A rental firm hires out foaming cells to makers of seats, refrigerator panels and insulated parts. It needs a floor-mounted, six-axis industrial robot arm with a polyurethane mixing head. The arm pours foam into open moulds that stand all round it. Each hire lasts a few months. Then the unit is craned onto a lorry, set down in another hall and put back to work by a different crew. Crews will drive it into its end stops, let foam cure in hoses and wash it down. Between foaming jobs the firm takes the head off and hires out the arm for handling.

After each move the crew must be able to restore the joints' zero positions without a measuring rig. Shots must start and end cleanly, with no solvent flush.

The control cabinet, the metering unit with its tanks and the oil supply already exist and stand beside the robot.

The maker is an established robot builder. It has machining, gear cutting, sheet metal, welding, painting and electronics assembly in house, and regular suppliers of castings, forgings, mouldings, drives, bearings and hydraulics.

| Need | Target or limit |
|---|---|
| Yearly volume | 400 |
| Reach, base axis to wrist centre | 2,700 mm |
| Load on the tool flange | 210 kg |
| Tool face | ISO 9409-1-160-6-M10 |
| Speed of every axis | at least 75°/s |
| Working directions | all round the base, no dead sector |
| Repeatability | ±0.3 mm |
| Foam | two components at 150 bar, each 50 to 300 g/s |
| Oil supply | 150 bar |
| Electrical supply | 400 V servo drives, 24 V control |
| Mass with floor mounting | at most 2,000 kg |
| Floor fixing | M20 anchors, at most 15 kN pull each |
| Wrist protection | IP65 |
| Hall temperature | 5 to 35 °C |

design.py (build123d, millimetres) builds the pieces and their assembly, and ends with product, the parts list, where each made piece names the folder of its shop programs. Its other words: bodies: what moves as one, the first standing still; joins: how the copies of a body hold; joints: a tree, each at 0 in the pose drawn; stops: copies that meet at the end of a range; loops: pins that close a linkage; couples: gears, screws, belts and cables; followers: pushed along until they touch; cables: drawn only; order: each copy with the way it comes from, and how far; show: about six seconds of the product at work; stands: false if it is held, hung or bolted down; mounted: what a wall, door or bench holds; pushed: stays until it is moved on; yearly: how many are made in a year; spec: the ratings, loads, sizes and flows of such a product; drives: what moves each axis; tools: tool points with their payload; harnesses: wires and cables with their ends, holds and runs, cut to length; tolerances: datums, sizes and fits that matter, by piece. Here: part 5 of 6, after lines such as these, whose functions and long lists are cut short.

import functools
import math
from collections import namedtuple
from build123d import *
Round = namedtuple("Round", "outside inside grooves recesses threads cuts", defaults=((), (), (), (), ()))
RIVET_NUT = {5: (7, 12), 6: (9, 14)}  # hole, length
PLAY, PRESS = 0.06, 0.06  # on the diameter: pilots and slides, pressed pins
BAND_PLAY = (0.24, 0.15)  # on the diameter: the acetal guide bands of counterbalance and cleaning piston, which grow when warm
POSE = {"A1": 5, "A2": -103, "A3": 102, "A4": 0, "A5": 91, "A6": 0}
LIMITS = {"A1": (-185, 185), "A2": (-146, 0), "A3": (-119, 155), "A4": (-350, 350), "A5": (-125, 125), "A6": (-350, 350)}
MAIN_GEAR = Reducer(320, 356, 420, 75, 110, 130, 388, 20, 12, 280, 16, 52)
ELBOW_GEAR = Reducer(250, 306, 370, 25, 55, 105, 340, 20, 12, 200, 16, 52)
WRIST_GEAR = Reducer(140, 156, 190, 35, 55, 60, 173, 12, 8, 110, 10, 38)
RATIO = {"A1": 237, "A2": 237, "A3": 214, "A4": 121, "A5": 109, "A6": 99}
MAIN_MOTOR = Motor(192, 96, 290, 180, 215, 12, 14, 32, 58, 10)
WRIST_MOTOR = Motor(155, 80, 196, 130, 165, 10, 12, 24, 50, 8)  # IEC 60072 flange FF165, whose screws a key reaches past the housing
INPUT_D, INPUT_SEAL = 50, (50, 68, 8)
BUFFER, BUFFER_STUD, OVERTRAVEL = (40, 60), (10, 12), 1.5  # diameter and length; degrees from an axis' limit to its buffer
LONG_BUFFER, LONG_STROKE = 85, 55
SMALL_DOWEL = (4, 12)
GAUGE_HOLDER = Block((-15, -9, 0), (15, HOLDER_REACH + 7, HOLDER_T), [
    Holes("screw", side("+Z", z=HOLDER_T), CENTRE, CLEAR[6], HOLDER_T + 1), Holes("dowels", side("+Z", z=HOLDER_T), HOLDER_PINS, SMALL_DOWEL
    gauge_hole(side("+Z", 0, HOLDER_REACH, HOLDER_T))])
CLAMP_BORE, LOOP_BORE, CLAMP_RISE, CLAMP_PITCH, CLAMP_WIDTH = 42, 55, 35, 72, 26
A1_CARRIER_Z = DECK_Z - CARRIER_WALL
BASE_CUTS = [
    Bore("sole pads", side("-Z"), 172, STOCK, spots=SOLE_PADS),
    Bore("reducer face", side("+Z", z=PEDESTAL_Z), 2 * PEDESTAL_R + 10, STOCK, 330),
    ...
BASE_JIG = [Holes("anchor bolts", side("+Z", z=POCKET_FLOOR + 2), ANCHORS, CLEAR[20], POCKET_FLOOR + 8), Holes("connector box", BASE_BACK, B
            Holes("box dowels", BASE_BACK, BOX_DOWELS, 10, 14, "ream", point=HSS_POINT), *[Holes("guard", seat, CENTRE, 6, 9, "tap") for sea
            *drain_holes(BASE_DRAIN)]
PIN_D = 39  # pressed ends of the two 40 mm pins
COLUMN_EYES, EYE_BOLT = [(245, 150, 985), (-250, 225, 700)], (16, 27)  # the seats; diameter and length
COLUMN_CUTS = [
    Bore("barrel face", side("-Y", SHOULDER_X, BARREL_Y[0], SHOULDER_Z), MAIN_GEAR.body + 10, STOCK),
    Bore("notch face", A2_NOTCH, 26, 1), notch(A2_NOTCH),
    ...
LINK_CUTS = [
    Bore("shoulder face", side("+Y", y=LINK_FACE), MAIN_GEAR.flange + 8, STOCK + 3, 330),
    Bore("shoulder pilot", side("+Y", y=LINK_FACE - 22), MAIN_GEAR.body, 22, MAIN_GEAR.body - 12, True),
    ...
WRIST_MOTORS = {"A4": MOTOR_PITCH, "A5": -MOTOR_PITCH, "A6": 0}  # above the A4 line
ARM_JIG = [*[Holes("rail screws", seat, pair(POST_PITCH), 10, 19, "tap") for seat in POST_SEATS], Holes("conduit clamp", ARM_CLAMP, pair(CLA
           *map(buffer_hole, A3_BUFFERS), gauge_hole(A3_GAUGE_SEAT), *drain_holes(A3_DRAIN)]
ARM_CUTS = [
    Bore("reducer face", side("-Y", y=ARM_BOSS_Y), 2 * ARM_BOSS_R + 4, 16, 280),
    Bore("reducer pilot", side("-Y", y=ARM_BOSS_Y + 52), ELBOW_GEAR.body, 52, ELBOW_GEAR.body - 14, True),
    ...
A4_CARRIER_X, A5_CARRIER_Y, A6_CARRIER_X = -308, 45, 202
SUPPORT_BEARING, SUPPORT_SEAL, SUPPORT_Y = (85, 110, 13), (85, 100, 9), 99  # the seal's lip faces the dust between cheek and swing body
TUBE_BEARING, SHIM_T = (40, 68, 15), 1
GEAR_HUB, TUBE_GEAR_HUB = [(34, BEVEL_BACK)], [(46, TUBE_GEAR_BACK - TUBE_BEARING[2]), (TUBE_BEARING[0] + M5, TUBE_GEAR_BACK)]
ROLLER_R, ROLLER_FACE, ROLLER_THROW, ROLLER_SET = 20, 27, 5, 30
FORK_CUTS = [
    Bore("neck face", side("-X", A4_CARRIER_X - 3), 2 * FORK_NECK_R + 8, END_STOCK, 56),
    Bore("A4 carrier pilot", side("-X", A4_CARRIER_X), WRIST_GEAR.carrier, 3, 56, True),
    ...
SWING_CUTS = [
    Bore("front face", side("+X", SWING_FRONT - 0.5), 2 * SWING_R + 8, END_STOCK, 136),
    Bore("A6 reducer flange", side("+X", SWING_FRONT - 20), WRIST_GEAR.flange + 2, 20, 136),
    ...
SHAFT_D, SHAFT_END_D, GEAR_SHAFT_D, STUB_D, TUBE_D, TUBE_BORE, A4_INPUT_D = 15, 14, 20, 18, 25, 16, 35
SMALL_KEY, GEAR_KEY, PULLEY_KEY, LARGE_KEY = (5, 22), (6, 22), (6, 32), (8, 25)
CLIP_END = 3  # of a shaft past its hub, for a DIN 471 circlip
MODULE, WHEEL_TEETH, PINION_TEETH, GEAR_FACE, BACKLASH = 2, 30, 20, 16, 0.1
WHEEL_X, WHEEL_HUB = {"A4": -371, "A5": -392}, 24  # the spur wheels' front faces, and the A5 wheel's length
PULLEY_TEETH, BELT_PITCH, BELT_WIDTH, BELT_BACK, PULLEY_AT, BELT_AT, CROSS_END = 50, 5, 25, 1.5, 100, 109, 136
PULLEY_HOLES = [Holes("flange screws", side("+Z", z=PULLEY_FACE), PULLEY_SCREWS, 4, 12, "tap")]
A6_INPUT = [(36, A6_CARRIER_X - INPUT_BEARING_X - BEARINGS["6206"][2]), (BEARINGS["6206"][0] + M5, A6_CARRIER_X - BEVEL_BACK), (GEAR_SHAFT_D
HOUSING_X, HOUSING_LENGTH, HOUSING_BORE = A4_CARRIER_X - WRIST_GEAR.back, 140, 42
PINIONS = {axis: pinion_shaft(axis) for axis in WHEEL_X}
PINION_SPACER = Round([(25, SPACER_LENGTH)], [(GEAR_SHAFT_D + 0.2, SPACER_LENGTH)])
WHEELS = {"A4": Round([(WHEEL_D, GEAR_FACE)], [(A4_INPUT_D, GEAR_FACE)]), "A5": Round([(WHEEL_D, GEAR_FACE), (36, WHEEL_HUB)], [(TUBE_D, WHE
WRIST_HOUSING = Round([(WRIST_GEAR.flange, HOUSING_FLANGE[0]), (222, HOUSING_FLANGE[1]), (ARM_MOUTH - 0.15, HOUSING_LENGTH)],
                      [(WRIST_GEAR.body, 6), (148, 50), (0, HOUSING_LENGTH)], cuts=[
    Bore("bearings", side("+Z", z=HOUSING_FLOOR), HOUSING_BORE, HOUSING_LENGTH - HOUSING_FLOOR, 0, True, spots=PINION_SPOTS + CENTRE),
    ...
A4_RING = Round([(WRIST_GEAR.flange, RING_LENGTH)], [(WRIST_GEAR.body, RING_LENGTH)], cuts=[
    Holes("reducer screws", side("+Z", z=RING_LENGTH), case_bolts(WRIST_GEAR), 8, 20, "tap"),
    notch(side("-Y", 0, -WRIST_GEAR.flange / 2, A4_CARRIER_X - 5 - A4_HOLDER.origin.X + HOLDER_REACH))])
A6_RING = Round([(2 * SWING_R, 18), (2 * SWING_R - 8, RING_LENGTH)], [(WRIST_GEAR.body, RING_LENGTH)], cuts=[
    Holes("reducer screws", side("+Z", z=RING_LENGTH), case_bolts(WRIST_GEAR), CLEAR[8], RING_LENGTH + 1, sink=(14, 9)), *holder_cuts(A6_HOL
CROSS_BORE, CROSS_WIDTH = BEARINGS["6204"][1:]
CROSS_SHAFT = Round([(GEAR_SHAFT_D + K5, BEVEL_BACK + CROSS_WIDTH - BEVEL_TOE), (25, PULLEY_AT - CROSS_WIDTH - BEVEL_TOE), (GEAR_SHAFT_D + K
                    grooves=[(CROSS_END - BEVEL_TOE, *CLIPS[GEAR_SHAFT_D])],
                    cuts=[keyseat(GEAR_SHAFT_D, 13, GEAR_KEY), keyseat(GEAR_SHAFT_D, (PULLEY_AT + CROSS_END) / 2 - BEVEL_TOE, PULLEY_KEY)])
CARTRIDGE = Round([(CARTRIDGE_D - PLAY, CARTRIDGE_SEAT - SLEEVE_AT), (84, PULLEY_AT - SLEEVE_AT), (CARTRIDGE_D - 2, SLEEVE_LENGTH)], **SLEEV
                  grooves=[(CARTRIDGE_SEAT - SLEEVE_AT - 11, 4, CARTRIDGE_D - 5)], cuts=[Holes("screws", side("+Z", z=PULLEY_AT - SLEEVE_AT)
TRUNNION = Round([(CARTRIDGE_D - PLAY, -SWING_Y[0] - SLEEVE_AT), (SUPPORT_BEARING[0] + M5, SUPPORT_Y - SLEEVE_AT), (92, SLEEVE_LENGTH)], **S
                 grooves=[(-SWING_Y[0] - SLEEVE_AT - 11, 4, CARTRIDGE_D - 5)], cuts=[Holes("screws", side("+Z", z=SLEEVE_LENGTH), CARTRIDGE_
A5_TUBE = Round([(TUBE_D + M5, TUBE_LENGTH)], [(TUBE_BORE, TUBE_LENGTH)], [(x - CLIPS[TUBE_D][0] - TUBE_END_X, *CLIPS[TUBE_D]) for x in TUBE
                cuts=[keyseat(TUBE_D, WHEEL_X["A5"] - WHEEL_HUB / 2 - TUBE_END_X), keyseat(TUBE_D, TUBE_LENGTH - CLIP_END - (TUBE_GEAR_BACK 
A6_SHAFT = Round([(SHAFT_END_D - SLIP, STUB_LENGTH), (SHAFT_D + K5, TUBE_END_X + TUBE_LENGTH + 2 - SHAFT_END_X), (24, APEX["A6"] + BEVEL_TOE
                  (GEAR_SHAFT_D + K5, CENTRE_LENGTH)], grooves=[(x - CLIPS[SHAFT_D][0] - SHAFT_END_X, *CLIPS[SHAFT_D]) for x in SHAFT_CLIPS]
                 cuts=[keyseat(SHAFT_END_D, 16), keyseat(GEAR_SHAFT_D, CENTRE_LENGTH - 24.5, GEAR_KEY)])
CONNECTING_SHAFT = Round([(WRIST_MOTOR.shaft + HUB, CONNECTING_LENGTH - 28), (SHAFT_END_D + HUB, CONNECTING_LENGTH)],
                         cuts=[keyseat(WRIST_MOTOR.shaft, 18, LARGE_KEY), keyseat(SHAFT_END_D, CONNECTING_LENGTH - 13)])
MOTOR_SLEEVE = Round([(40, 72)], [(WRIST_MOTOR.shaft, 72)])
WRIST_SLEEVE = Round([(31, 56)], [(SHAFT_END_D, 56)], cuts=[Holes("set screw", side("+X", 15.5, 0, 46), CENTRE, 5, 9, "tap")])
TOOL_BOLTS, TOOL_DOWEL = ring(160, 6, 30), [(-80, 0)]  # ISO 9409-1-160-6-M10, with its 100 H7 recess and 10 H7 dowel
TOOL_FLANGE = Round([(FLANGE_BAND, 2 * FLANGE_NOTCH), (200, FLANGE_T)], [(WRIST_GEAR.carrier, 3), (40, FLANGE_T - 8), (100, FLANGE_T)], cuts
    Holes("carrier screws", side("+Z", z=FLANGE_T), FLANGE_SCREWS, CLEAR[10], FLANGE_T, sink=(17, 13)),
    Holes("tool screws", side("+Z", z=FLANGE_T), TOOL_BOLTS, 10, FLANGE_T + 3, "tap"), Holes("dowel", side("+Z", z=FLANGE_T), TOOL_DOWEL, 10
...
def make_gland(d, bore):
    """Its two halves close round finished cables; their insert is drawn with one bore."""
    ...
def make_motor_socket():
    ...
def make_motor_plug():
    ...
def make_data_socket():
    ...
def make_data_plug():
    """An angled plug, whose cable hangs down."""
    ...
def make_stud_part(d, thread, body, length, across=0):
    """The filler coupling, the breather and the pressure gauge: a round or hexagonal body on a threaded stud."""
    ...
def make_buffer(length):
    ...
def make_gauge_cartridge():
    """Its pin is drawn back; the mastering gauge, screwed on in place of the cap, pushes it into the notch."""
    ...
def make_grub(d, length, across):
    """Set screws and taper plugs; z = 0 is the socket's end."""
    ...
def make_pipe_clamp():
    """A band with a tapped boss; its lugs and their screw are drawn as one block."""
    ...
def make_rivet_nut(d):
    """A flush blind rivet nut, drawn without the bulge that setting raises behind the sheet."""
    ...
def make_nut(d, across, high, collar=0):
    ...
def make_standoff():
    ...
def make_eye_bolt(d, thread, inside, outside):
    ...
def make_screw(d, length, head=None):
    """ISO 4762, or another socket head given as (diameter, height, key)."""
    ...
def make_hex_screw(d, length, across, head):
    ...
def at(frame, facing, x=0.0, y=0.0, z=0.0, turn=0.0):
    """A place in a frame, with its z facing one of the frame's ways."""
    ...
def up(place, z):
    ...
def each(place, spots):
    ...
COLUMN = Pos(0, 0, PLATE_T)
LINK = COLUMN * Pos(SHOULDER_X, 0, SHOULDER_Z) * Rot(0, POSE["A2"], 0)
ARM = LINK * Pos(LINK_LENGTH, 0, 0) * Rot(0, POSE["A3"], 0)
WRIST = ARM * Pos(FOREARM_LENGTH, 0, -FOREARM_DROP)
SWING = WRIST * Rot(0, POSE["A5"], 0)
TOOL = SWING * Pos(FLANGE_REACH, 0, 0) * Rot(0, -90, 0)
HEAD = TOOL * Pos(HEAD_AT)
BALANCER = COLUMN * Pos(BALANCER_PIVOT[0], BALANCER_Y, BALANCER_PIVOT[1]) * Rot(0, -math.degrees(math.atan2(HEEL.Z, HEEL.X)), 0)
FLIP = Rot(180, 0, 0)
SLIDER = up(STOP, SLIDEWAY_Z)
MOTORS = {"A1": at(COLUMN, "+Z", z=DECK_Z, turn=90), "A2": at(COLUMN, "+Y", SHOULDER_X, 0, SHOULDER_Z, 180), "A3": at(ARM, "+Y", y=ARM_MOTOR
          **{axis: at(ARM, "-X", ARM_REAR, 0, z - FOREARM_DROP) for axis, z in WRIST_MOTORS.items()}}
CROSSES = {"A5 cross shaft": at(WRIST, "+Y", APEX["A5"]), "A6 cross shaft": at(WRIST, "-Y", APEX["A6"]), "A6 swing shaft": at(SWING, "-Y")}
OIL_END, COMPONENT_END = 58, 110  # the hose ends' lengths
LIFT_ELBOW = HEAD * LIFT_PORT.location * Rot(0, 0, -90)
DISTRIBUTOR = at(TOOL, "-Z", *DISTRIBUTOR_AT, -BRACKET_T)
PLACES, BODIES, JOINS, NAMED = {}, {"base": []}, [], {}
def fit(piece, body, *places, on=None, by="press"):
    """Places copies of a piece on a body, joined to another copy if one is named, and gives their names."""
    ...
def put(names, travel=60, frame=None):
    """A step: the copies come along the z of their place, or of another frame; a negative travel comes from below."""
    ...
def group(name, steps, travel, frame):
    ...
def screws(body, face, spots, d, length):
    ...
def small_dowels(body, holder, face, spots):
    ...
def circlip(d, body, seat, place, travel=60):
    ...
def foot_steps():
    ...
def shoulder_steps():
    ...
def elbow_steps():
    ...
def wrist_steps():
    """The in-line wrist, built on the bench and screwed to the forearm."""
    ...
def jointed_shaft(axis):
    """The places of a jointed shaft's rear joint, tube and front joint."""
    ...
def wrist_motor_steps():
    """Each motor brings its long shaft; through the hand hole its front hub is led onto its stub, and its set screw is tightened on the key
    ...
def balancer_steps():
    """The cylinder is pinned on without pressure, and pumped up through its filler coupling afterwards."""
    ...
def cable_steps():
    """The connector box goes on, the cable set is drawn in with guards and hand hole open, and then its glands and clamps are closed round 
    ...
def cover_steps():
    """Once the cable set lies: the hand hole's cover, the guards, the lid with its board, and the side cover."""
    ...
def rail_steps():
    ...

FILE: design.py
def injector_steps(component, place):
    return group(f"{component} injector", [
        put(fit("Injector", "flange", place)), put(fit("Jet", "flange", place), -10), put(fit("Needle", "flange", place), 75),
        put(fit("Lock nut M10", "flange", up(place, INJECTOR_LENGTH)), 12), put(fit("O-ring 14x2", "flange", up(place, HEAD_Y - INJECTOR_Y - INJECTOR_RECESS[1] / 2)), -60),
        put(fit("O-ring 9.5x1.5", "flange", up(place, INJECTOR_RING)), -25)], 60, place)


def head_steps():
    level, leg = lambda x: at(HEAD, "+X", x), at(TOOL, "-X", BRACKET_X)
    seal = lambda place, travel: put(fit("O-ring 37x2", "flange", place), travel)
    return [
        put(fit("Dowel", "flange", *each(up(TOOL, -12), TOOL_DOWEL), on="Tool flange-1"), -30),
        *group("bracket", [put(fit("Bracket plate", "flange", up(TOOL, -BRACKET_T))), put(fit("Bracket leg", "flange", leg, on="Bracket plate-1", by="weld"), -30, TOOL),
                           put(fit("Bracket gusset", "flange", at(TOOL, "-Y", y=BRACKET_T / 2), on="Bracket plate-1", by="weld"), -30, TOOL)], -40, TOOL),
        screws("flange", at(TOOL, "-Z", z=-BRACKET_T), TOOL_BOLTS, 10, 30),
        *group("mixing head", [
            put(fit("Mixing block", "flange", HEAD)), put(fit("Nozzle", "flange", at(HEAD, "-Z", z=NOZZLE_SEAT)), 20),
            *[step for name, face in zip(COMPONENTS, HEAD_SIDES) for step in injector_steps(name, HEAD * face.location * Pos(INJECTOR_X, 0, INJECTOR_Y - HEAD_Y))],
            *[put(fit("Port plug", "flange", HEAD * face.location * Pos(RETURN_X, 0)), 15) for face in HEAD_SIDES],
            *group("control piston", [
                put(fit("Control piston", "control piston", level(CONTROL_TIP))), put(fit("Piston seal 36", "control piston", level(HEAD_X[1] + CONTROL_RING + 0.1)), 15),
                *[put(fit("Piston seal 12", "control piston", level(x + 0.1)), -65) for x in CONTROL_SEALS[::-1]],
                put(fit("Guide pin", "control piston", level(HEAD_X[1] - 20) * Pos(0, GUIDE_R), on="Control piston-1", by="glue"), -100)], 90, level(0)),
            *[small_dowels("flange", "Mixing block-1", face, spots) for face, spots in ((level(HEAD_X[1]), HEAD_DOWELS), (up(HEAD, HEAD_Z), FOOT_DOWELS))],
            *group("control cylinder", [put(fit("Control cylinder", "flange", HEAD)), seal(level(HEAD_X[1] + 0.8), -10)], 40, level(0)),
            screws("flange", level(CONTROL_END), CONTROL_BOLTS, 6, 65),
            put(fit("Head spacer", "flange", HEAD)), put(fit("Wiper 16", "flange", up(HEAD, ROD_WIPER_Z + HEAD_WIPER[2]) * FLIP, on="Head spacer-1"), -55),
            put(fit("Guide bush", "flange", up(HEAD, ROD_SEAL_Z - 10), on="Head spacer-1"), 45),
            put(fit("Rod seal 16", "flange", up(HEAD, ROD_SEAL_Z)), 35), circlip(24, "flange", "Head spacer-1", up(HEAD, ROD_SEAL_Z + 6.5), 30),
            small_dowels("flange", "Head spacer-1", up(HEAD, SPACER_TOP), HEAD_DOWELS),
            put(fit("Cleaning rod", "cleaning piston", up(HEAD, NOZZLE_END)), 290), put(fit("Copper ring 12", "cleaning piston", up(HEAD, SPACER_TOP - 1.5)), 25),
            put(fit("Cleaning piston", "cleaning piston", up(HEAD, SPACER_TOP)), 25),
            put(fit("Piston band 36", "cleaning piston", up(HEAD, SPACER_TOP + CLEANING_BAND + 0.1), on="Cleaning piston-1", by="snap"), 30),
            put(fit("Piston seal 36", "cleaning piston", up(HEAD, SPACER_TOP + CLEANING_RING + 0.1)), 20),
            *group("cleaning cylinder", [put(fit("Cleaning cylinder", "flange", HEAD)), seal(up(HEAD, SPACER_TOP + 0.8), -10), seal(up(HEAD, CYLINDER_TOP - 0.8), 10)], 40, HEAD),
            put(fit("Cleaning cap", "flange", HEAD)), put(fit("Tie bolt", "flange", *each(up(HEAD, CAP_TOP), TIE_BOLTS)), 330),
            put(fit("Oil hose elbow", "flange", LIFT_ELBOW), 15), *[put(fit("Proximity switch", "flange", HEAD * seat.location), 15) for seat in SWITCH_SEATS.values()],
            *[{"put": fit("Component hose end", "flange", HEAD * face.location), "path": [way(HEAD, z=lift), way(HEAD, 150)]} for face, lift in zip(COMPONENT_PORTS, (16, 26, 26, 16))],
            put(fit("Oil hose end", "flange", *[HEAD * face.location for face in (CAP_PORT, *CONTROL_PORTS)]), 340)], 60, level(0)),
        screws("flange", leg * Pos(0, -HEAD_AT[2], BRACKET_T), HEAD_BOLTS, 8, 25),
        put(fit("Distributor", "flange", DISTRIBUTOR), 20), screws("flange", up(DISTRIBUTOR, DISTRIBUTOR_SIZE[2]), DISTRIBUTOR_SCREWS, 4, 25)]


ORDER = (foot_steps() + shoulder_steps() + elbow_steps() + wrist_steps() + wrist_motor_steps() + balancer_steps() + rail_steps() + cable_steps()
         + cover_steps() + head_steps())
JOINS += [["Bracket gusset-1", "Bracket leg-1", "weld"], ["Motor sleeve-1", "Wrist motor rotor-3", "press"]]


def placed(name, piece):
    return [place * piece for place in PLACES[name]]


if __name__ == "__main__":
    assembly = Compound(children=[
        *placed("Floor plate", make_sheet(FLOOR_PLATE)),  # Floor plate
        *placed("Base", make_base()),  # Base
        *placed("Base guard", make_base_guard()),  # Base guard
        *placed("Stop tray", make_stop_tray()),  # Stop tray
        *placed("Stop lid", make_stop_lid()),  # Stop lid
        *placed("Stop slider", make_stop_slider()),  # Stop slider
        *placed("Connector box", make_connector_box()),  # Connector box
        *placed("Box lid", make_sheet(BOX_LID)),  # Box lid
        *placed("Lid gasket", make_sheet(LID_GASKET)),  # Lid gasket
        *placed("Notch post", make_turned(NOTCH_POST)),  # Notch post
        *placed("Resolver board", make_resolver_board()),  # Resolver board
        *placed("Rotating column", make_rotating_column()),  # Rotating column
        *placed("Lifting plate", make_sheet(LIFTING_PLATE)),  # Lifting plate
        *placed("Eye block", make_sheet(EYE_BLOCK)),  # Eye block
        *placed("Side cover", make_sheet(SIDE_COVER)),  # Side cover
        *placed("Link arm", make_link_arm()),  # Link arm
        *placed("Forearm", make_forearm()),  # Forearm
        *placed("Hand hole cover", make_hand_hole_cover()),  # Hand hole cover
        *placed("Wrist housing", make_turned(WRIST_HOUSING)),  # Wrist housing
        *placed("A4 clamp ring", make_turned(A4_RING)),  # A4 clamp ring
        *placed("Wrist fork", make_wrist_fork()),  # Wrist fork
        *placed("A5 belt cover", make_belt_cover("A5")),  # A5 belt cover
        *placed("A6 belt cover", make_belt_cover("A6")),  # A6 belt cover
        *placed("A5 cover gasket", make_cover_gasket("A5")),  # A5 cover gasket
        *placed("A6 cover gasket", make_cover_gasket("A6")),  # A6 cover gasket
        *placed("Swing body", make_swing_body()),  # Swing body
        *placed("A6 clamp ring", make_turned(A6_RING)),  # A6 clamp ring
        *placed("Tool flange", make_turned(TOOL_FLANGE)),  # Tool flange
        *placed("Gauge holder", make_block(GAUGE_HOLDER)),  # Gauge holder
        *placed("A4 pinion", make_spur_gear(PINIONS["A4"], PINION_TEETH)),  # A4 pinion
        *placed("A5 pinion", make_spur_gear(PINIONS["A5"], PINION_TEETH)),  # A5 pinion
        *placed("Pinion spacer", make_turned(PINION_SPACER)),  # Pinion spacer
        *placed("A4 wheel", make_spur_gear(WHEELS["A4"], WHEEL_TEETH, SMALL_KEY)),  # A4 wheel
        *placed("A5 wheel", make_spur_gear(WHEELS["A5"], WHEEL_TEETH, SMALL_KEY)),  # A5 wheel
        *placed("A5 tube", make_turned(A5_TUBE)),  # A5 tube
        *placed("A6 shaft", make_turned(A6_SHAFT)),  # A6 shaft
        *placed("Cross shaft", make_turned(CROSS_SHAFT)),  # Cross shaft
        *placed("Bearing cartridge", make_turned(CARTRIDGE)),  # Bearing cartridge
        *placed("Trunnion", make_turned(TRUNNION)),  # Trunnion
        *placed("Pulley flange", make_pulley_flange()),  # Pulley flange

        *placed("Connecting shaft", make_turned(CONNECTING_SHAFT)),  # Connecting shaft
        *placed("Motor sleeve", make_turned(MOTOR_SLEEVE, LARGE_KEY)),  # Motor sleeve
        *placed("Wrist sleeve", make_turned(WRIST_SLEEVE, SMALL_KEY)),  # Wrist sleeve
        *placed("Cylinder barrel", make_turned(CYLINDER_BARREL)),  # Cylinder barrel
        *placed("Cylinder cap", make_turned(CYLINDER_CAP)),  # Cylinder cap
        *placed("Cylinder gland", make_turned(CYLINDER_GLAND)),  # Cylinder gland
        *placed("Piston rod", make_turned(PISTON_ROD)),  # Piston rod
        *placed("Balancer piston", make_turned(BALANCER_PISTON)),  # Balancer piston
        *placed("Rod eye", make_rod_eye()),  # Rod eye
        *placed("Pivot pin", make_turned(PIVOT_PIN)),  # Pivot pin
        *placed("Heel pin", make_turned(HEEL_BOLT)),  # Heel pin
        *placed("Balancer hood", make_balancer_hood()),  # Balancer hood
        *placed("Hose rail", make_hose_rail()),  # Hose rail
        *placed("Rear post", make_block(POSTS[0])),  # Rear post
        *placed("Front post", make_block(POSTS[1])),  # Front post
        *placed("Hose clamp", make_block(HOSE_CLAMP)),  # Hose clamp
        *placed("Valve block", make_block(VALVE_BLOCK)),  # Valve block
        *placed("Bracket plate", make_sheet(BRACKET_PLATE)),  # Bracket plate
        *placed("Bracket leg", make_sheet(BRACKET_LEG)),  # Bracket leg
        *placed("Bracket gusset", make_sheet(BRACKET_GUSSET)),  # Bracket gusset
        *placed("Mixing block", make_block(MIXING_BLOCK)),  # Mixing block
        *placed("Head spacer", make_block(HEAD_SPACER)),  # Head spacer
        *placed("Cleaning cylinder", make_block(CLEANING_CYLINDER)),  # Cleaning cylinder
        *placed("Cleaning cap", make_block(CLEANING_CAP)),  # Cleaning cap
        *placed("Control cylinder", make_block(CONTROL_CYLINDER)),  # Control cylinder
        *placed("Control piston", make_turned(CONTROL_PISTON)),  # Control piston
        *placed("Cleaning rod", make_turned(CLEANING_ROD)),  # Cleaning rod
        *placed("Cleaning piston", make_turned(CLEANING_PISTON)),  # Cleaning piston
        *placed("Nozzle", make_turned(NOZZLE)),  # Nozzle
        *placed("Injector", make_turned(INJECTOR)),  # Injector
        *placed("Main reducer case", make_reducer_case(MAIN_GEAR)),  # Main reducer case
        *placed("Main reducer carrier", make_reducer_carrier(MAIN_GEAR, MAIN_CARRIER)),  # Main reducer carrier
        *placed("Main reducer pinion", make_input_gear(169)),  # Main reducer pinion
        *placed("Elbow reducer case", make_reducer_case(ELBOW_GEAR)),  # Elbow reducer case
        *placed("Elbow reducer carrier", make_reducer_carrier(ELBOW_GEAR, ELBOW_CARRIER)),  # Elbow reducer carrier
        *placed("Elbow reducer pinion", make_input_gear(246)),  # Elbow reducer pinion
        *placed("A4 reducer case", make_reducer_case(WRIST_GEAR)),  # A4 reducer case
        *placed("A4 reducer carrier", make_reducer_carrier(WRIST_GEAR, WRIST_CARRIER)),  # A4 reducer carrier
        *placed("A4 reducer input", make_wrist_input([(36, 63), (A4_INPUT_D + PRESS, 79)], (SMALL_KEY[0], GEAR_FACE), TUBE_D + 1)),  # A4 reducer input
        *placed("A5 reducer case", make_reducer_case(WRIST_GEAR)),  # A5 reducer case
        *placed("A5 reducer carrier", make_reducer_carrier(WRIST_GEAR, WRIST_CARRIER)),  # A5 reducer carrier
        *placed("A5 reducer input", make_wrist_input([(36, PULLEY_AT - A5_CARRIER_Y), (GEAR_SHAFT_D, CROSS_END + CLIP_END - A5_CARRIER_Y)], PULLEY_KEY, grooved=True)),  # A5 reducer input
        *placed("A6 reducer case", make_reducer_case(WRIST_GEAR)),  # A6 reducer case
        *placed("A6 reducer carrier", make_reducer_carrier(WRIST_GEAR, FLANGE_CARRIER)),  # A6 reducer carrier
        *placed("A6 reducer input", make_wrist_input(A6_INPUT, GEAR_KEY)),  # A6 reducer input
        *placed("Main motor case", make_motor_case(MAIN_MOTOR)),  # Main motor case
        *placed("Main motor stator", make_motor_ring(MAIN_MOTOR, 0)),  # Main motor stator
        *placed("Main motor rotor", make_motor_rotor(MAIN_MOTOR)),  # Main motor rotor
        *placed("Main motor brake", make_motor_ring(MAIN_MOTOR, 1)),  # Main motor brake
        *placed("Main motor resolver", make_motor_ring(MAIN_MOTOR, 2)),  # Main motor resolver
        *placed("Wrist motor case", make_motor_case(WRIST_MOTOR)),  # Wrist motor case
        *placed("Wrist motor stator", make_motor_ring(WRIST_MOTOR, 0)),  # Wrist motor stator
        *placed("Wrist motor rotor", make_motor_rotor(WRIST_MOTOR)),  # Wrist motor rotor
        *placed("Wrist motor brake", make_motor_ring(WRIST_MOTOR, 1)),  # Wrist motor brake
        *placed("Wrist motor resolver", make_motor_ring(WRIST_MOTOR, 2)),  # Wrist motor resolver
        *placed("Motor joint cup", make_joint_cup(WRIST_MOTOR.shaft, LARGE_KEY, 62)),  # Motor joint cup
        *placed("Wrist joint cup", make_joint_cup(STUB_D, GEAR_KEY, 45, CUP_SCREW)),  # Wrist joint cup
        *placed("Jointed shaft", make_jointed_shaft()),  # Jointed shaft
        *placed("Mitre gear 20", make_mitre_gear(GEAR_SHAFT_D, GEAR_KEY, GEAR_HUB)),  # Mitre gear 20
        *placed("Mitre gear 25", make_mitre_gear(TUBE_D, SMALL_KEY, TUBE_GEAR_HUB)),  # Mitre gear 25
        *placed("Pulley", make_pulley()),  # Pulley
        *placed("A5 belt", make_belt("A5")),  # A5 belt
        *placed("A6 belt", make_belt("A6")),  # A6 belt
        *placed("Bearing 6004 inner", make_bearing_ring("6004", False)),  # Bearing 6004 inner
        *placed("Bearing 6004 outer", make_bearing_ring("6004", True)),  # Bearing 6004 outer
        *placed("Bearing 6204 inner", make_bearing_ring("6204", False)),  # Bearing 6204 inner
        *placed("Bearing 6204 outer", make_bearing_ring("6204", True)),  # Bearing 6204 outer
        *placed("Bearing 6204-2RS inner", make_bearing_ring("6204", False)),  # Bearing 6204-2RS inner
        *placed("Bearing 6204-2RS outer", make_bearing_ring("6204", True)),  # Bearing 6204-2RS outer
        *placed("Bearing 6206 inner", make_bearing_ring("6206", False)),  # Bearing 6206 inner
        *placed("Bearing 6206 outer", make_bearing_ring("6206", True)),  # Bearing 6206 outer
        *placed("Bearing 6302 inner", make_bearing_ring("6302", False)),  # Bearing 6302 inner
        *placed("Bearing 6302 outer", make_bearing_ring("6302", True)),  # Bearing 6302 outer
        *placed("Bearing 61905 inner", make_bearing_ring("61905", False)),  # Bearing 61905 inner
        *placed("Bearing 61905 outer", make_bearing_ring("61905", True)),  # Bearing 61905 outer
        *placed("Bearing 6008 inner", make_bearing_ring("6008", False)),  # Bearing 6008 inner
        *placed("Bearing 6008 outer", make_bearing_ring("6008", True)),  # Bearing 6008 outer
        *placed("Bearing 22208 inner", make_bearing_ring("22208", False)),  # Bearing 22208 inner
        *placed("Bearing 22208 outer", make_bearing_ring("22208", True)),  # Bearing 22208 outer
        *placed("Bearing 61817 inner", make_bearing_ring("61817", False)),  # Bearing 61817 inner
        *placed("Bearing 61817 outer", make_bearing_ring("61817", True)),  # Bearing 61817 outer
        *placed("Seal 85", make_lip_seal(*SUPPORT_SEAL)),  # Seal 85
        *placed("Seal 50", make_lip_seal(*INPUT_SEAL)),  # Seal 50
        *placed("Seal 25", make_lip_seal(25, CROSS_BORE, 7)),  # Seal 25
        *placed("Seal 20", make_lip_seal(GEAR_SHAFT_D, HOUSING_BORE, 7)),  # Seal 20
        *placed("Seal 15", make_lip_seal(SHAFT_D, HOUSING_BORE, 7)),  # Seal 15
        *placed("Rod seal 36", make_u_cup(ROD_D, ROD_SEAL[2], 7)),  # Rod seal 36
        *placed("Wiper 36", make_u_cup(ROD_D, ROD_WIPER[2], 4.8)),  # Wiper 36
        *placed("Piston seal 63", make_u_cup(PISTON_SEAL[2], PISTON_D, 7)),  # Piston seal 63
        *placed("Guide band 63", make_ring(PISTON_D - 5, PISTON_D - BAND_PLAY[0], 9.5)),  # Guide band 63
        *placed("Guide band 36", make_ring(ROD_D + PLAY, ROD_BAND[2], 14.8)),  # Guide band 36
        *placed("Rod seal 16", make_u_cup(OUTLET_D, 24, 6)),  # Rod seal 16
        *placed("Piston seal 12", make_ring(7.1, CHAMBER_D + 0.6, 2)),  # Piston seal 12
        *placed("Piston seal 36", make_ring(SLIDE_RING[1], HEAD_PISTON_D + 0.6, SLIDE_RING[0] - 0.2)),  # Piston seal 36
        *placed("Piston band 36", make_ring(HEAD_BAND[1], HEAD_PISTON_D - BAND_PLAY[1], HEAD_BAND[0] - 0.2)),  # Piston band 36
        *placed("Wiper 16", make_u_cup(*HEAD_WIPER)),  # Wiper 16
        *placed("Guide bush", make_ring(OUTLET_D + 0.08, 24, 10)),  # Guide bush
        *placed("O-ring 55x3", make_o_ring(55, 3)),  # O-ring 55x3
        *placed("O-ring 14x2", make_o_ring(14, 2)),  # O-ring 14x2
        *placed("O-ring 37x2", make_o_ring(37, 2)),  # O-ring 37x2
        *placed("O-ring 9.5x1.5", make_o_ring(9.5, 1.5)),  # O-ring 9.5x1.5
        *placed("Copper ring 64", make_ring(64.2, 76, 1.5)),  # Copper ring 64
        *placed("Copper ring 24", make_ring(24.2, 32, 2)),  # Copper ring 24
        *placed("Copper ring 12", make_ring(12.2, 16, 1.5)),  # Copper ring 12
        *placed("Circlip 25", make_circlip(23.9, 30, 1.2)),  # Circlip 25
        *placed("Circlip 20", make_circlip(19, 24.5, 1.2)),  # Circlip 20
        *placed("Circlip 80", make_circlip(71, 83.5, 2.5)),  # Circlip 80
        *placed("Circlip 47", make_circlip(41, 49.5, 1.75)),  # Circlip 47
        *placed("Circlip 42", make_circlip(36.5, 44.5, 1.75)),  # Circlip 42
        *placed("Circlip 24", make_circlip(20, 25.2, 1.2)),  # Circlip 24
        *placed("Circlip 15", make_circlip(14.3, 19, 1)),  # Circlip 15
        *placed("Shim 68", make_ring(58, TUBE_BEARING[1] - 0.1, SHIM_T)),  # Shim 68
        *placed("Pin spacer", make_ring(EYE_BEARING[0] + 0.1, PIN_COLLAR, PIN_SPACER)),  # Pin spacer
        *placed("Heel spacer", make_ring(PIN_D + 2.1, PIN_COLLAR, HEEL_SPACER)),  # Heel spacer
        *placed("Key 5x22", make_key(SMALL_KEY)),  # Key 5x22
        *placed("Key 6x22", make_key(GEAR_KEY)),  # Key 6x22
        *placed("Key 6x32", make_key(PULLEY_KEY)),  # Key 6x32
        *placed("Key 8x25", make_key(LARGE_KEY)),  # Key 8x25
        *placed("Accumulator", make_accumulator()),  # Accumulator
        *placed("Accumulator elbow", make_elbow(18, ACCUMULATOR_Z - HOOD_SEAT, 24)),  # Accumulator elbow
        *placed("Oil hose elbow", make_elbow(14, 22, 16, 32)),  # Oil hose elbow
        *placed("Oil hose end", make_hose_end(14, OIL_HOSE, OIL_END)),  # Oil hose end
        *placed("Component hose end", make_hose_end(18, COMPONENT_HOSE, COMPONENT_END)),  # Component hose end
        *placed("Valve", make_valve()),  # Valve
        *placed("Junction box", make_junction_box()),  # Junction box
        *placed("Loop clamp", make_conduit_clamp(LOOP_BORE)),  # Loop clamp
        *placed("Conduit clamp", make_conduit_clamp(CLAMP_BORE)),  # Conduit clamp
        *placed("Link clamp", make_conduit_clamp(CLAMP_BORE, True)),  # Link clamp
        *placed("Gland M63", make_gland(*GLANDS["motor gland"][:2])),  # Gland M63
        *placed("Gland nut M63", make_nut(63, 70, 7)),  # Gland nut M63
        *placed("Gland M40", make_gland(*GLANDS["resolver gland"][:2])),  # Gland M40
        *placed("Gland nut M40", make_nut(40, 47, 7)),  # Gland nut M40
        *placed("Motor socket", make_motor_socket()),  # Motor socket
        *placed("Motor plug", make_motor_plug()),  # Motor plug
        *placed("Data socket", make_data_socket()),  # Data socket
        *placed("Data plug", make_data_plug()),  # Data plug
        *placed("Stop buffer", make_buffer(BUFFER[1])),  # Stop buffer
        *placed("Long stop buffer", make_buffer(LONG_BUFFER)),  # Long stop buffer
        *placed("Filler coupling", make_stud_part(10, 8, 16, 32, 17)),  # Filler coupling
        *placed("Pressure gauge", make_stud_part(10, 8, 23, 24)),  # Pressure gauge
        *placed("Burst plug", make_stud_part(10, 8, 14, 15, 17)),  # Burst plug
        *placed("Breather", make_stud_part(5, 5, 7, 6, 8)),  # Breather
        *placed("Pipe clamp", make_pipe_clamp()),  # Pipe clamp
        *placed("Tension roller", make_tension_roller()),  # Tension roller
        *placed("Jet", make_jet()),  # Jet
        *placed("Needle", make_needle()),  # Needle
        *placed("Proximity switch", make_switch()),  # Proximity switch
        *placed("Distributor", make_distributor()),  # Distributor
        *placed("Guide pin", make_turned(Round([(4, 35)]))),  # Guide pin
        *placed("Hood washer", make_ring(8.4, 24, 2)),  # Hood washer
        *placed("Rivet nut M5", make_rivet_nut(5)),  # Rivet nut M5
        *placed("Rivet nut M6", make_rivet_nut(6)),  # Rivet nut M6
        *placed("Nut M8", make_nut(8, 13, NUT_H)),  # Nut M8
        *placed("Lock nut M4", make_nut(4, 7, 3.2, 1.8)),  # Lock nut M4
        *placed("Lock nut M10", make_nut(10, 16, 5)),  # Lock nut M10
        *placed("Lock nut M24", make_nut(24, 36, 12)),  # Lock nut M24
        *placed("Gauge cartridge", make_gauge_cartridge()),  # Gauge cartridge
        *placed("Eye bolt M16", make_eye_bolt(*EYE_BOLT, 35, 63)),  # Eye bolt M16
        *placed("Oil plug", make_screw(16, 12, (21, 3, 8))),  # Oil plug
        *placed("Port plug", make_screw(10, 7, (14, 3, 5))),  # Port plug
        *placed("Drain plug", make_grub(16, 10, 8)),  # Drain plug
        *placed("Set screw", make_grub(5, 6, 2.5)),  # Set screw
        *placed("Earth stud", make_grub(8, 25, 4)),  # Earth stud
        *placed("Tie bolt", make_screw(8, 320)),  # Tie bolt
        *placed("Hood spacer", make_ring(8.4, 16, -HOOD_Y[0] - HOOD_T - HOOD_SEAT)),  # Hood spacer
        *placed("Standoff", make_standoff()),  # Standoff
        *placed("Dowel", make_turned(Round([(10, 24)]))),  # Dowel
        *placed("Small dowel", make_turned(Round([SMALL_DOWEL]))),  # Small dowel
        *placed("Anchor bolt", make_hex_screw(20, 60, 30, 12.5)),  # Anchor bolt
        *placed("Earth screw", make_hex_screw(8, 55, 13, 5.3)),  # Earth screw
        *placed("Washer M20", make_ring(21, 37, 3)),  # Washer M20
        *placed("Screw M3x8", make_screw(3, 8)),  # Screw M3x8
        *placed("Screw M4x12", make_screw(4, 12)),  # Screw M4x12
        *placed("Screw M4x16", make_screw(4, 16)),  # Screw M4x16
        *placed("Screw M4x25", make_screw(4, 25)),  # Screw M4x25
        *placed("Screw M5x12", make_screw(5, 12)),  # Screw M5x12
        *placed("Screw M5x16", make_screw(5, 16)),  # Screw M5x16
        *placed("Screw M5x20", make_screw(5, 20)),  # Screw M5x20
        *placed("Screw M5x40", make_screw(5, 40)),  # Screw M5x40
        *placed("Screw M5x50", make_screw(5, 50)),  # Screw M5x50
        *placed("Screw M6x8", make_screw(6, 8)),  # Screw M6x8
        *placed("Screw M6x10", make_screw(6, 10)),  # Screw M6x10
        *placed("Screw M6x20", make_screw(6, 20)),  # Screw M6x20
        *placed("Screw M6x25", make_screw(6, 25)),  # Screw M6x25
        *placed("Screw M6x45", make_screw(6, 45)),  # Screw M6x45
        *placed("Screw M6x60", make_screw(6, 60)),  # Screw M6x60
        *placed("Screw M6x65", make_screw(6, 65)),  # Screw M6x65
        *placed("Screw M6x120", make_screw(6, 120)),  # Screw M6x120
        *placed("Screw M8x20", make_screw(8, 20)),  # Screw M8x20
        *placed("Screw M8x25", make_screw(8, 25)),  # Screw M8x25
        *placed("Screw M8x30", make_screw(8, 30)),  # Screw M8x30
        *placed("Screw M8x35", make_screw(8, 35)),  # Screw M8x35
        *placed("Screw M8x40", make_screw(8, 40)),  # Screw M8x40
        *placed("Screw M8x55", make_screw(8, 55)),  # Screw M8x55
        *placed("Screw M8x75", make_screw(8, 75)),  # Screw M8x75
        *placed("Screw M10x30", make_screw(10, 30)),  # Screw M10x30
        *placed("Screw M10x35", make_screw(10, 35)),  # Screw M10x35
        *placed("Screw M10x45", make_screw(10, 45)),  # Screw M10x45
        *placed("Screw M10x70", make_screw(10, 70)),  # Screw M10x70
        *placed("Screw M10x80", make_screw(10, 80)),  # Screw M10x80
        *placed("Screw M12x30", make_screw(12, 30)),  # Screw M12x30
        *placed("Screw M12x35", make_screw(12, 35)),  # Screw M12x35
        *placed("Screw M12x40", make_screw(12, 40)),  # Screw M12x40
        *placed("Screw M12x55", make_screw(12, 55)),  # Screw M12x55
        *placed("Screw M16x60", make_screw(16, 60)),  # Screw M16x60
        *placed("Screw M16x65", make_screw(16, 65)),  # Screw M16x65
    ])


# ================================================================ the product
ORANGE, BLACK_PAINT, GREY, BLACKENED, STEEL = "#e4532a paint", "black paint", "#8e9094 paint", "blackened steel", "bright steel"
IRON, CAST_ALLOY, ALLOY, MILD, SHEET = "ductile iron", "aluminium A356", "aluminium 6061-T6", "mild steel S235", "steel DC01"
STRUCTURAL, C45, CRMO, CASE, SHAFT = "structural steel S355", "steel C45", "alloy steel 42CrMo4", "case-hardening steel 16MnCr5", "hardened shaft steel"
RUBBER, URETHANE = ({"finish": "black rubber", "material": material} for material in ("rubber FKM", "TPU"))
PAINTED_SCREWS = ("Screw M12x55", "Screw M16x60", "Screw M8x30", "Screw M5x20")
MAIN_UNIT = f"cycloidal reducer, size 700, {RATIO['A1']}:1, 7000 N m, with angular contact main bearings and seals"
ELBOW_UNIT = f"cycloidal reducer, size 500, {RATIO['A3']}:1, 4900 N m, with angular contact main bearings and seals"
WRIST_UNIT = {axis: f"cycloidal reducer, size 190, {RATIO[axis]}:1, 1400 N m, with crossed roller bearing and seals" for axis in WRIST_MOTORS}
MAIN_SERVO = "AC servo motor 400 V 5.5 kW, 27 N m at stall, 15 A, 3500 rpm, with 24 V brake of 68 N m, resolver and thermistor"
WRIST_SERVO = "AC servo motor 400 V 2.8 kW, 9 N m at stall, 7 A, 3500 rpm, with 24 V brake, resolver and thermistor"
JOINTED = "universal drive shaft with two ball-and-trunnion joints 36 mm, bores 24 and 18"
ELBOW_OUTLET = [{"male": True, "d": 18, "pitch": 1.5, "from": [24, 0, ACCUMULATOR_Z - HOOD_SEAT], "to": [36, 0, ACCUMULATOR_Z - HOOD_SEAT]}]


def made(name, material, finish, features=()):
    planned = threads(getattr(features, "cuts", features))
    for d, pitch, start, end in getattr(features, "threads", ()):
        planned += stud(d, start, end, pitch, d in dict(features.outside))
    return name, {"folder": name.lower().replace(" ", "_"), "material": material, "finish": finish, "threads": planned}


def bought(name, title, grams=None, finish=STEEL, **more):
    return name, {"bought": title, "finish": finish, **({"grams": grams} if grams else {}), **more}


PIECES = dict([
    made("Floor plate", MILD, "#6e5f55 paint", FLOOR_PLATE),
    made("Base", IRON, ORANGE, BASE_CUTS + BASE_JIG),
    made("Base guard", SHEET, BLACK_PAINT),

    made("Stop tray", C45, BLACKENED, TRAY_CUTS),
    made("Stop lid", MILD, BLACKENED),
    made("Stop slider", CRMO, BLACKENED, SLIDER_CUTS),
    made("Connector box", CAST_ALLOY, BLACK_PAINT, BOX_CUTS),
    made("Box lid", SHEET, BLACK_PAINT, BOX_LID),
    made("Lid gasket", "rubber EPDM", "black rubber"),
    made("Notch post", C45, BLACKENED, NOTCH_POST),
    made("Resolver board", "FR4", "green plastic"),
    made("Rotating column", IRON, ORANGE, COLUMN_CUTS),
    made("Lifting plate", MILD, ORANGE, LIFTING_PLATE),
    made("Eye block", MILD, ORANGE, EYE_BLOCK),
    made("Side cover", SHEET, BLACK_PAINT),
    made("Link arm", IRON, ORANGE, LINK_CUTS),
    made("Forearm", CAST_ALLOY, ORANGE, ARM_CUTS + ARM_JIG),
    made("Hand hole cover", SHEET, ORANGE),
    made("Wrist housing", ALLOY, ORANGE, WRIST_HOUSING),
    made("A4 clamp ring", ALLOY, ORANGE, A4_RING),
    made("Wrist fork", CAST_ALLOY, ORANGE, FORK_CUTS),
    made("A5 belt cover", CAST_ALLOY, ORANGE),
    made("A6 belt cover", CAST_ALLOY, ORANGE),
    made("A5 cover gasket", "rubber EPDM", "black rubber"),
    made("A6 cover gasket", "rubber EPDM", "black rubber"),
    made("Swing body", CAST_ALLOY, ORANGE, SWING_CUTS),
    made("A6 clamp ring", ALLOY, ORANGE, A6_RING),
    made("Tool flange", C45, BLACKENED, TOOL_FLANGE),
    made("Gauge holder", ALLOY, ORANGE, GAUGE_HOLDER),
    made("A4 pinion", CASE, STEEL),
    made("A5 pinion", CASE, STEEL),
    made("Pinion spacer", C45, STEEL),
    made("A4 wheel", CASE, STEEL),
    made("A5 wheel", CASE, STEEL),
    made("A5 tube", CRMO, STEEL),
    made("A6 shaft", CRMO, STEEL),
    made("Cross shaft", CRMO, STEEL),
    made("Bearing cartridge", C45, STEEL),
    made("Trunnion", C45, STEEL),
    made("Pulley flange", SHEET, "zinc steel"),
    made("Connecting shaft", CRMO, STEEL),
    made("Motor sleeve", C45, STEEL),
    made("Wrist sleeve", C45, STEEL, WRIST_SLEEVE),
    made("Cylinder barrel", C45, BLACK_PAINT, CYLINDER_BARREL),
    made("Cylinder cap", C45, BLACK_PAINT, CYLINDER_CAP),
    made("Cylinder gland", C45, BLACK_PAINT, CYLINDER_GLAND),
    made("Piston rod", CRMO, "chrome", PISTON_ROD),
    made("Balancer piston", IRON, STEEL, BALANCER_PISTON),
    made("Rod eye", STRUCTURAL, BLACK_PAINT, EYE_CUTS),
    made("Pivot pin", CRMO, BLACKENED, PIVOT_PIN),
    made("Heel pin", CRMO, ORANGE, HEEL_BOLT),
    made("Balancer hood", "ABS", "black plastic"),
    made("Hose rail", MILD, GREY),
    made("Rear post", ALLOY, "aluminium"),
    made("Front post", ALLOY, "aluminium"),
    made("Hose clamp", ALLOY, "dark grey paint"),
    made("Valve block", C45, "zinc steel", VALVE_BLOCK),
    made("Bracket plate", MILD, BLACK_PAINT, BRACKET_PLATE),
    made("Bracket leg", MILD, BLACK_PAINT),
    made("Bracket gusset", MILD, BLACK_PAINT),
    made("Mixing block", CASE, BLACKENED, MIXING_BLOCK),
    made("Head spacer", C45, BLACKENED, HEAD_SPACER),
    made("Cleaning cylinder", C45, BLACKENED, CLEANING_CYLINDER),
    made("Cleaning cap", C45, BLACKENED, CLEANING_CAP),
    made("Control cylinder", C45, BLACKENED, CONTROL_CYLINDER),
    made("Control piston", "tool steel O1", STEEL),
    made("Cleaning rod", SHAFT, STEEL, CLEANING_ROD),
    made("Cleaning piston", IRON, STEEL, CLEANING_PISTON),
    made("Nozzle", CASE, BLACKENED, NOZZLE),
    made("Injector", CRMO, BLACKENED, INJECTOR),
    bought("Main reducer case", MAIN_UNIT, 30000, ORANGE),
    bought("Main reducer carrier", MAIN_UNIT, 71000, ORANGE, threads=threads(MAIN_CARRIER)),
    bought("Main reducer pinion", MAIN_UNIT, 1100),
    bought("Elbow reducer case", ELBOW_UNIT, 26000, ORANGE),
    bought("Elbow reducer carrier", ELBOW_UNIT, 38500, ORANGE, threads=threads(ELBOW_CARRIER)),
    bought("Elbow reducer pinion", ELBOW_UNIT, 1700),
    bought("A4 reducer case", WRIST_UNIT["A4"], 3600, ORANGE),
    bought("A4 reducer carrier", WRIST_UNIT["A4"], 6400),
    bought("A4 reducer input", WRIST_UNIT["A4"], 340),
    bought("A5 reducer case", WRIST_UNIT["A5"], 3600, ORANGE),
    bought("A5 reducer carrier", WRIST_UNIT["A5"], 6400),
    bought("A5 reducer input", WRIST_UNIT["A5"], 560),
    bought("A6 reducer case", WRIST_UNIT["A6"], 3600, ORANGE),
    bought("A6 reducer carrier", WRIST_UNIT["A6"], 6400, threads=threads(FLANGE_CARRIER)),
    bought("A6 reducer input", WRIST_UNIT["A6"], 1250),
    bought("Main motor case", MAIN_SERVO, 8500, BLACK_PAINT),
    bought("Main motor stator", MAIN_SERVO, 10500, "copper"),
    bought("Main motor rotor", MAIN_SERVO, 5200, threads=threads(SHAFT_CENTRE)),
    bought("Main motor brake", MAIN_SERVO, 2400),
    bought("Main motor resolver", MAIN_SERVO, 400),
    bought("Wrist motor case", WRIST_SERVO, 4200, BLACK_PAINT),
    bought("Wrist motor stator", WRIST_SERVO, 4900, "copper"),
    bought("Wrist motor rotor", WRIST_SERVO, 2300),
    bought("Wrist motor brake", WRIST_SERVO, 1300),
    bought("Wrist motor resolver", WRIST_SERVO, 300),
    bought("Motor joint cup", JOINTED, 330),
    bought("Wrist joint cup", JOINTED, 300, threads=threads(CUP_SCREW)),
    bought("Jointed shaft", JOINTED, 2200),
    bought("Mitre gear 20", "mitre gear, module 2, 28 teeth, bore 20 with keyway, 25 long, case hardened", 195),
    bought("Mitre gear 25", "mitre gear, module 2, 28 teeth, bore 25 with keyway, hub 40 m5, 35 long, case hardened", 295),
    bought("Pulley", "timing pulley AT5, 50 teeth, 25 mm belt, one flange, bore 20 with keyway, 3 x M4, aluminium", 350, "aluminium", threads=threads(PULLEY_HOLES)),
    bought("A5 belt", "timing belt AT5, high-power polyurethane with steel cords, 25 wide, endless, 750 long, 150 teeth", 68, **URETHANE),
    bought("A6 belt", "timing belt AT5, high-power polyurethane with steel cords, 25 wide, endless, 690 long, 138 teeth", 62, **URETHANE),
    bought("Bearing 6004 inner", "BEARING 6004"),
    bought("Bearing 6004 outer", "BEARING 6004"),
    bought("Bearing 6204 inner", "BEARING 6204"),
    bought("Bearing 6204 outer", "BEARING 6204"),
    bought("Bearing 6204-2RS inner", "deep groove ball bearing 6204-2RS, 20 x 47 x 14, sealed and greased for life", 40),
    bought("Bearing 6204-2RS outer", "deep groove ball bearing 6204-2RS, 20 x 47 x 14, sealed and greased for life", 68),
    bought("Bearing 6206 inner", "deep groove ball bearing 6206, 30 x 62 x 16", 72),
    bought("Bearing 6206 outer", "deep groove ball bearing 6206, 30 x 62 x 16", 128),
    bought("Bearing 6302 inner", "deep groove ball bearing 6302, 15 x 42 x 13", 41),
    bought("Bearing 6302 outer", "deep groove ball bearing 6302, 15 x 42 x 13", 41),
    bought("Bearing 61905 inner", "deep groove ball bearing 61905, 25 x 42 x 9", 22),
    bought("Bearing 61905 outer", "deep groove ball bearing 61905, 25 x 42 x 9", 22),
    bought("Bearing 6008 inner", "deep groove ball bearing 6008, 40 x 68 x 15", 75),
    bought("Bearing 6008 outer", "deep groove ball bearing 6008, 40 x 68 x 15", 115),
    bought("Bearing 22208 inner", "spherical roller bearing 22208-2RS, 40 x 80 x 28, sealed and greased for life", 220),
    bought("Bearing 22208 outer", "spherical roller bearing 22208-2RS, 40 x 80 x 28, sealed and greased for life", 370),
    bought("Bearing 61817 inner", "deep groove ball bearing 61817-2RS, 85 x 110 x 13, sealed and greased for life", 135),
    bought("Bearing 61817 outer", "deep groove ball bearing 61817-2RS, 85 x 110 x 13, sealed and greased for life", 135),
    bought("Seal 85", "rotary shaft seal 85 x 100 x 9, type A, FKM", 38, **RUBBER),
    bought("Seal 50", "rotary shaft seal 50 x 68 x 8, type A, FKM", 24, **RUBBER),
    bought("Seal 25", "rotary shaft seal 25 x 47 x 7, type A, FKM", 15, **RUBBER),
    bought("Seal 20", "rotary shaft seal 20 x 42 x 7, type A, FKM", 13, **RUBBER),
    bought("Seal 15", "rotary shaft seal 15 x 42 x 7, type A, FKM", 14, **RUBBER),
    bought("Rod seal 36", "hydraulic rod seal 36 x 44 x 7, polyurethane u-cup, 400 bar", 4, **URETHANE),
    bought("Wiper 36", "wiper seal 36 x 44 x 4.8, polyurethane", 3, **URETHANE),
    bought("Piston seal 63", "hydraulic piston seal 63 x 53 x 7, polyurethane u-cup, 400 bar", 7, **URETHANE),
    bought("Guide band 63", "split piston guide ring 63 x 58 x 9.5, acetal", 6, "black plastic", material="acetal"),
    bought("Guide band 36", "split rod guide ring 36 x 41 x 14.8, acetal", 6, "black plastic", material="acetal"),
    bought("Rod seal 16", "hydraulic rod seal 16 x 24 x 6, polyurethane u-cup, 400 bar", 2, **URETHANE),
    bought("Piston seal 12", "piston seal 12 x 7.1 x 2, PTFE slide ring on an FKM O-ring, 400 bar", 0.3, **RUBBER),
    bought("Piston seal 36", "double-acting piston seal 36 x 28.5 x 3.2, PTFE slide ring on an FKM O-ring, 400 bar", 2.5, **RUBBER),
    bought("Piston band 36", "split piston guide ring 36 x 31 x 5.4, acetal", 2, "black plastic", material="acetal"),
    bought("Wiper 16", "wiper seal 16 x 22 x 4, polyurethane, to press in", 1, **URETHANE),
    bought("Guide bush", "bronze bush 16 x 24 x 10", 22, "brass"),
    bought("O-ring 55x3", "ORING 55x3", **RUBBER),
    bought("O-ring 14x2", "ORING 14x2", **RUBBER),
    bought("O-ring 37x2", "ORING 37x2", **RUBBER),
    bought("O-ring 9.5x1.5", "ORING 9.5x1.5", **RUBBER),
    bought("Copper ring 64", "sealing ring DIN 7603 A 64 x 76 x 1.5", 17, "copper", material="copper"),
    bought("Copper ring 24", "sealing ring DIN 7603 A 24 x 32 x 2", 6, "copper", material="copper"),
    bought("Copper ring 12", "sealing ring DIN 7603 A 12 x 16 x 1.5", 1, "copper", material="copper"),
    bought("Circlip 25", "shaft circlip DIN 471 25 x 1.2", 2, BLACKENED),
    bought("Circlip 20", "shaft circlip DIN 471 20 x 1.2", 1.3, BLACKENED),
    bought("Circlip 80", "bore circlip DIN 472 80 x 2.5, groove 83.5 x 2.65", 22, BLACKENED),
    bought("Circlip 47", "bore circlip DIN 472 47 x 1.75, groove 49.5 x 1.85", 6, BLACKENED),
    bought("Circlip 42", "bore circlip DIN 472 42 x 1.75, groove 44.5 x 1.85", 5, BLACKENED),
    bought("Circlip 24", "bore circlip DIN 472 24 x 1.2, groove 25.2 x 1.3", 1.4, BLACKENED),
    bought("Circlip 15", "shaft circlip DIN 471 15 x 1", 1, BLACKENED),
    bought("Shim 68", "shim ring 58 x 68 x 1, hardened steel", 8),
    bought("Pin spacer", "spacer ring 40 x 50 x 6, steel", 33),
    bought("Heel spacer", "spacer ring 42 x 50 x 16, steel", 72),
    bought("Key 5x22", "parallel key DIN6885 A 5 x 5 x 22, steel C45", 4),
    bought("Key 6x22", "parallel key DIN6885 A 6 x 6 x 22, steel C45", 6),
    bought("Key 6x32", "parallel key DIN6885 A 6 x 6 x 32, steel C45", 9),
    bought("Key 8x25", "parallel key DIN6885 A 8 x 7 x 25, steel C45", 10),
    bought("Accumulator", "diaphragm accumulator 0.95 l, 330 bar, M18x1.5", 3200, BLACK_PAINT, threads=stud(18, 0, 14, 1.5, False)),
    bought("Accumulator elbow", "adjustable hydraulic elbow, 2 x M18x1.5, 400 bar", 260, threads=stud(18, 0, -10, 1.5) + ELBOW_OUTLET),
    bought("Oil hose elbow", "hose elbow DN6, M14x1.5, swaged", 130, "brass", threads=stud(14, 0, -10, 1.5)),
    bought("Oil hose end", "hose end DN6, M14x1.5, swaged", 90, "zinc steel", threads=stud(14, 0, -10, 1.5)),
    bought("Component hose end", "hose end DN12 with standpipe, M18x1.5, swaged", 220, "brass", threads=stud(18, 0, -10, 1.5)),
    bought("Valve", "4/2 solenoid valve ISO 4401-03, 315 bar, 24 V 30 W", 1450, BLACK_PAINT),
    bought("Junction box", "terminal box 124 x 80 x 68, IP65, with glands and terminals", 280, "#d8d4cc plastic", material="ABS"),
    bought("Loop clamp", "conduit clamp NW 42, two-part", 75, "black plastic", material="PA6"),
    bought("Conduit clamp", "conduit clamp NW 32, two-part", 90, "black plastic", material="PA6"),
    bought("Link clamp", "conduit clamp NW 32, two-part, with M6 inserts", 100, "black plastic", material="PA6", threads=threads(CLAMP_NUTS)),
    bought("Gland M63", "split EMC cable gland M63x1.5, IP66, multi-hole insert that earths each screen", 150, "zinc steel", threads=stud(63, 0, -17, 1.5)),
    bought("Gland nut M63", "split lock nut M63x1.5 for a cable gland", 50, "zinc steel", threads=stud(63, 0, 7, 1.5, False)),
    bought("Gland M40", "split EMC cable gland M40x1.5, IP66, multi-hole insert that earths each screen", 70, "zinc steel", threads=stud(40, 0, -17, 1.5)),
    bought("Gland nut M40", "split lock nut M40x1.5 for a cable gland", 23, "zinc steel", threads=stud(40, 0, 7, 1.5, False)),
    bought("Motor socket", "heavy-duty bulkhead socket, size 24B, modular, 36 poles and a leading earth contact, 500 V 25 A, with locking levers", 420, BLACK_PAINT),
    bought("Motor plug", "heavy-duty hood plug with lever clip, size 24B, 500 V 25 A", 620, "dark grey paint"),
    bought("Data socket", "M23 flange socket, 6 poles", 60, threads=stud(23, 12, 22, 1)),
    bought("Data plug", "M23 angled plug with coupling nut, 6 poles", 140, threads=stud(23, -10, 0, 1, False)),
    bought("Stop buffer", "crumple-tube stop buffer 40 x 60, steel with a polyurethane cap, 90 kN over 38 mm, M10 stud", 190, BLACK_PAINT, threads=stud(BUFFER_STUD[0], 0, -BUFFER_STUD[1])),
    bought("Long stop buffer", f"crumple-tube stop buffer 40 x {LONG_BUFFER}, steel with a polyurethane cap, 90 kN over {LONG_STROKE} mm, M10 stud", 300, BLACK_PAINT,
           threads=stud(BUFFER_STUD[0], 0, -BUFFER_STUD[1])),
    bought("Filler coupling", "hydraulic test coupling M10x1 with check valve and cap, 630 bar", 60, "zinc steel", threads=stud(10, 0, -8, 1)),
    bought("Pressure gauge", "miniature pressure gauge 23 mm, 0 to 400 bar, M10x1", 30, "zinc steel", threads=stud(10, 0, -8, 1)),
    bought("Burst plug", "screw-in burst disc plug M10x1, 300 bar", 25, "zinc steel", threads=stud(10, 0, -8, 1)),
    bought("Breather", "sintered bronze breather M5", 2, "brass", threads=stud(5, 0, -5)),
    bought("Pipe clamp", "heavy pipe clamp 80 mm, band 20 x 2.5, with M8 boss", 190, "zinc steel", threads=stud(8, CLAMP_BOSS, CLAMP_BOSS - 20, male=False)),
    bought("Tension roller", f"eccentric belt tension roller {2 * ROLLER_R} x {ROLLER_FACE}, throw {ROLLER_THROW}, bore 8.4, sealed", 230),
    bought("Jet", "mixing head nozzle insert M8x1, bore 2, hardened stainless", 2, threads=stud(8, 0, 6, 1)),
    bought("Needle", "mixing head nozzle needle, sprung, adjustable from 80 to 200 bar, M10x1, with seal", 18, threads=stud(10, INJECTOR_LENGTH - 8, INJECTOR_LENGTH + 9, 1)),
    bought("Proximity switch", "inductive proximity switch M8x1, pressure-proof to 500 bar, 24 V PNP, with lead", 25, threads=stud(8, 0, -9, 1)),
    bought("Distributor", "sensor distributor, 2 x M8, IP67, with master cable", 45, "black plastic", material="PA6"),
    bought("Guide pin", "ISO2338 4x35"),
    bought("Hood washer", "large washer 8.4 x 24 x 2", 6, BLACKENED),
    bought("Rivet nut M5", "blind rivet nut M5, small head, knurled, steel", 2, "zinc steel", threads=stud(5, -3, -RIVET_NUT[5][1], male=False)),
    bought("Rivet nut M6", "blind rivet nut M6, small head, knurled, steel", 4, "zinc steel", threads=stud(6, -3, -RIVET_NUT[6][1], male=False)),
    bought("Nut M8", "ISO4032 M8", finish="zinc steel"),
    bought("Lock nut M4", "ISO10511 M4", finish="zinc steel"),
    bought("Lock nut M10", "thin hexagon nut ISO8675 M10x1", 6, BLACKENED, threads=stud(10, 0, 5, 1, False)),
    bought("Lock nut M24", "thin hexagon nut ISO8675 M24x2", 65, BLACKENED, threads=stud(24, 0, 12, 2, False)),
    bought("Gauge cartridge", "mastering gauge cartridge M8 with sprung pin and cap", 18, ORANGE, threads=stud(8, 0, -8)),
    bought("Eye bolt M16", "eye bolt M16, grade 8, 2 t, sizes of DIN580", 280, "zinc steel", threads=stud(EYE_BOLT[0], 0, -EYE_BOLT[1])),
    bought("Oil plug", "screw plug DIN908 M16x1.5, magnetic", 22, threads=stud(16, 0, -12, 1.5)),
    bought("Port plug", "screw plug DIN908 M10x1", 7, threads=stud(10, 0, -7, 1)),
    bought("Drain plug", "taper screw plug DIN906 M16x1.5, steel, hexagon socket 8", 12, threads=stud(16, 0, -10, 1.5)),
    bought("Set screw", "set screw ISO4026 M5x6", 0.6, BLACKENED, threads=stud(5, 0, -6)),
    bought("Earth stud", "set screw ISO4026 M8x25", 8, "zinc steel", threads=stud(8, 0, -25)),
    bought("Tie bolt", "cylinder tie bolt M8 x 320, socket head, 12.9", 130, BLACKENED, threads=stud(8, -292, -320)),
    bought("Hood spacer", "spacer sleeve 16 x 8.4 x 25, steel", 28),
    bought("Standoff", "hexagon standoff M3 x 12, male and female", 3, "brass", threads=stud(3, 0, -5) + stud(3, STANDOFF, STANDOFF - 8, male=False)),
    bought("Dowel", "ISO2338 10x24"),
    bought("Small dowel", "ISO2338 4x12"),
    bought("Anchor bolt", "ISO4017 M20x60", finish="zinc steel"),
    bought("Earth screw", "ISO4017 M8x55", finish="zinc steel"),
    bought("Washer M20", "ISO7089 M20"),
    *[bought(name, f"ISO4762 {name.split()[1]} 10.9", finish=ORANGE if name in PAINTED_SCREWS else BLACKENED) for name in PLACES if name.startswith("Screw")]])


def hinge(name, on, place, moves=None, **more):
    """A joint about the z of a place; a shaft's body has its joint's name."""
    return {"name": name, "type": "hinge", "on": on, "moves": moves or name, "at": xyz(place), "axis": way(place, z=1), **more}


def slide(name, on, place, **more):
    return hinge(name, on, place, **more) | {"type": "slide"}


def couple(follows, drive, ratio, follower, driver, **more):
    return {"follows": follows, "drive": drive, "ratio": ratio, "between": [follower, driver], **more}


AXES = {"A1": ("base", "column", at(COLUMN, "-Z", z=A1_CARRIER_Z - 60)), "A2": ("column", "link arm", at(LINK, "+Y", y=-100)),
        "A3": ("link arm", "forearm", at(ARM, "+Y", y=-100)), "A4": ("forearm", "fork", at(WRIST, "+X", A4_CARRIER_X - 30)),
        "A5": ("fork", "swing body", at(WRIST, "+Y")), "A6": ("swing body", "flange", at(SWING, "+X", A6_CARRIER_X - 30))}
SPUR = WHEEL_TEETH / PINION_TEETH
OVERALL = {axis: ratio * (SPUR if axis in WHEEL_X else 1) for axis, ratio in RATIO.items()}
# The ranges are those of the bare arm. Head, rail and hoses don't follow all of them, and the controller keeps within what they allow.
# A1, A2 and A3 meet their buffers a little past these ranges; the wrist ends by the controller alone.
JOINTS = [
    *[hinge(axis, on, place, moves, range=[limit - POSE[axis] for limit in LIMITS[axis]]) for axis, (on, moves, place) in AXES.items()],
    *[hinge(f"{axis} rotor", {"A1": "column", "A2": "column", "A6": "fork"}.get(axis, "forearm"), up(place, 20)) for axis, place in MOTORS.items()],
    hinge("A4 input", "forearm", at(WRIST, "-X", A4_CARRIER_X - 30)), hinge("A5 input", "fork", at(WRIST, "+Y", y=A5_CARRIER_Y + 30)),
    hinge("A6 input", "swing body", at(SWING, "+X", A6_CARRIER_X - 30)), hinge("A5 tube", "fork", at(WRIST, "-X", A4_CARRIER_X + 7)),
    *[hinge(name, on, up(place, 70)) for (name, place), on in zip(CROSSES.items(), ("fork", "fork", "swing body"))],
    *[joint for axis in WHEEL_X for _, middle, front in [jointed_shaft(axis)] for joint in (
        hinge(f"{axis} pinion", "forearm", up(front, -80)), hinge(f"{axis} jointed shaft", "forearm", middle))],
    hinge("cylinder", "column", at(BALANCER, "+Y"), range=[-15, 7]), slide("rod", "cylinder", at(BALANCER, "+X", GLAND_X + 60), range=[-10, 140]),
    hinge("A1 stop", "base", up(SLIDER, SLIDER_H / 2), range=[-SLIDER_TRAVEL, SLIDER_TRAVEL]),
    slide("control piston", "flange", at(HEAD, "+X", 50), range=[0, CONTROL_STROKE]), slide("cleaning piston", "flange", HEAD, range=[0, CLEANING_STROKE])]
LOOPS = [{"between": ["rod", "link arm"], "at": xyz(BALANCER, HEEL.length), "axis": [0, 1, 0]}]
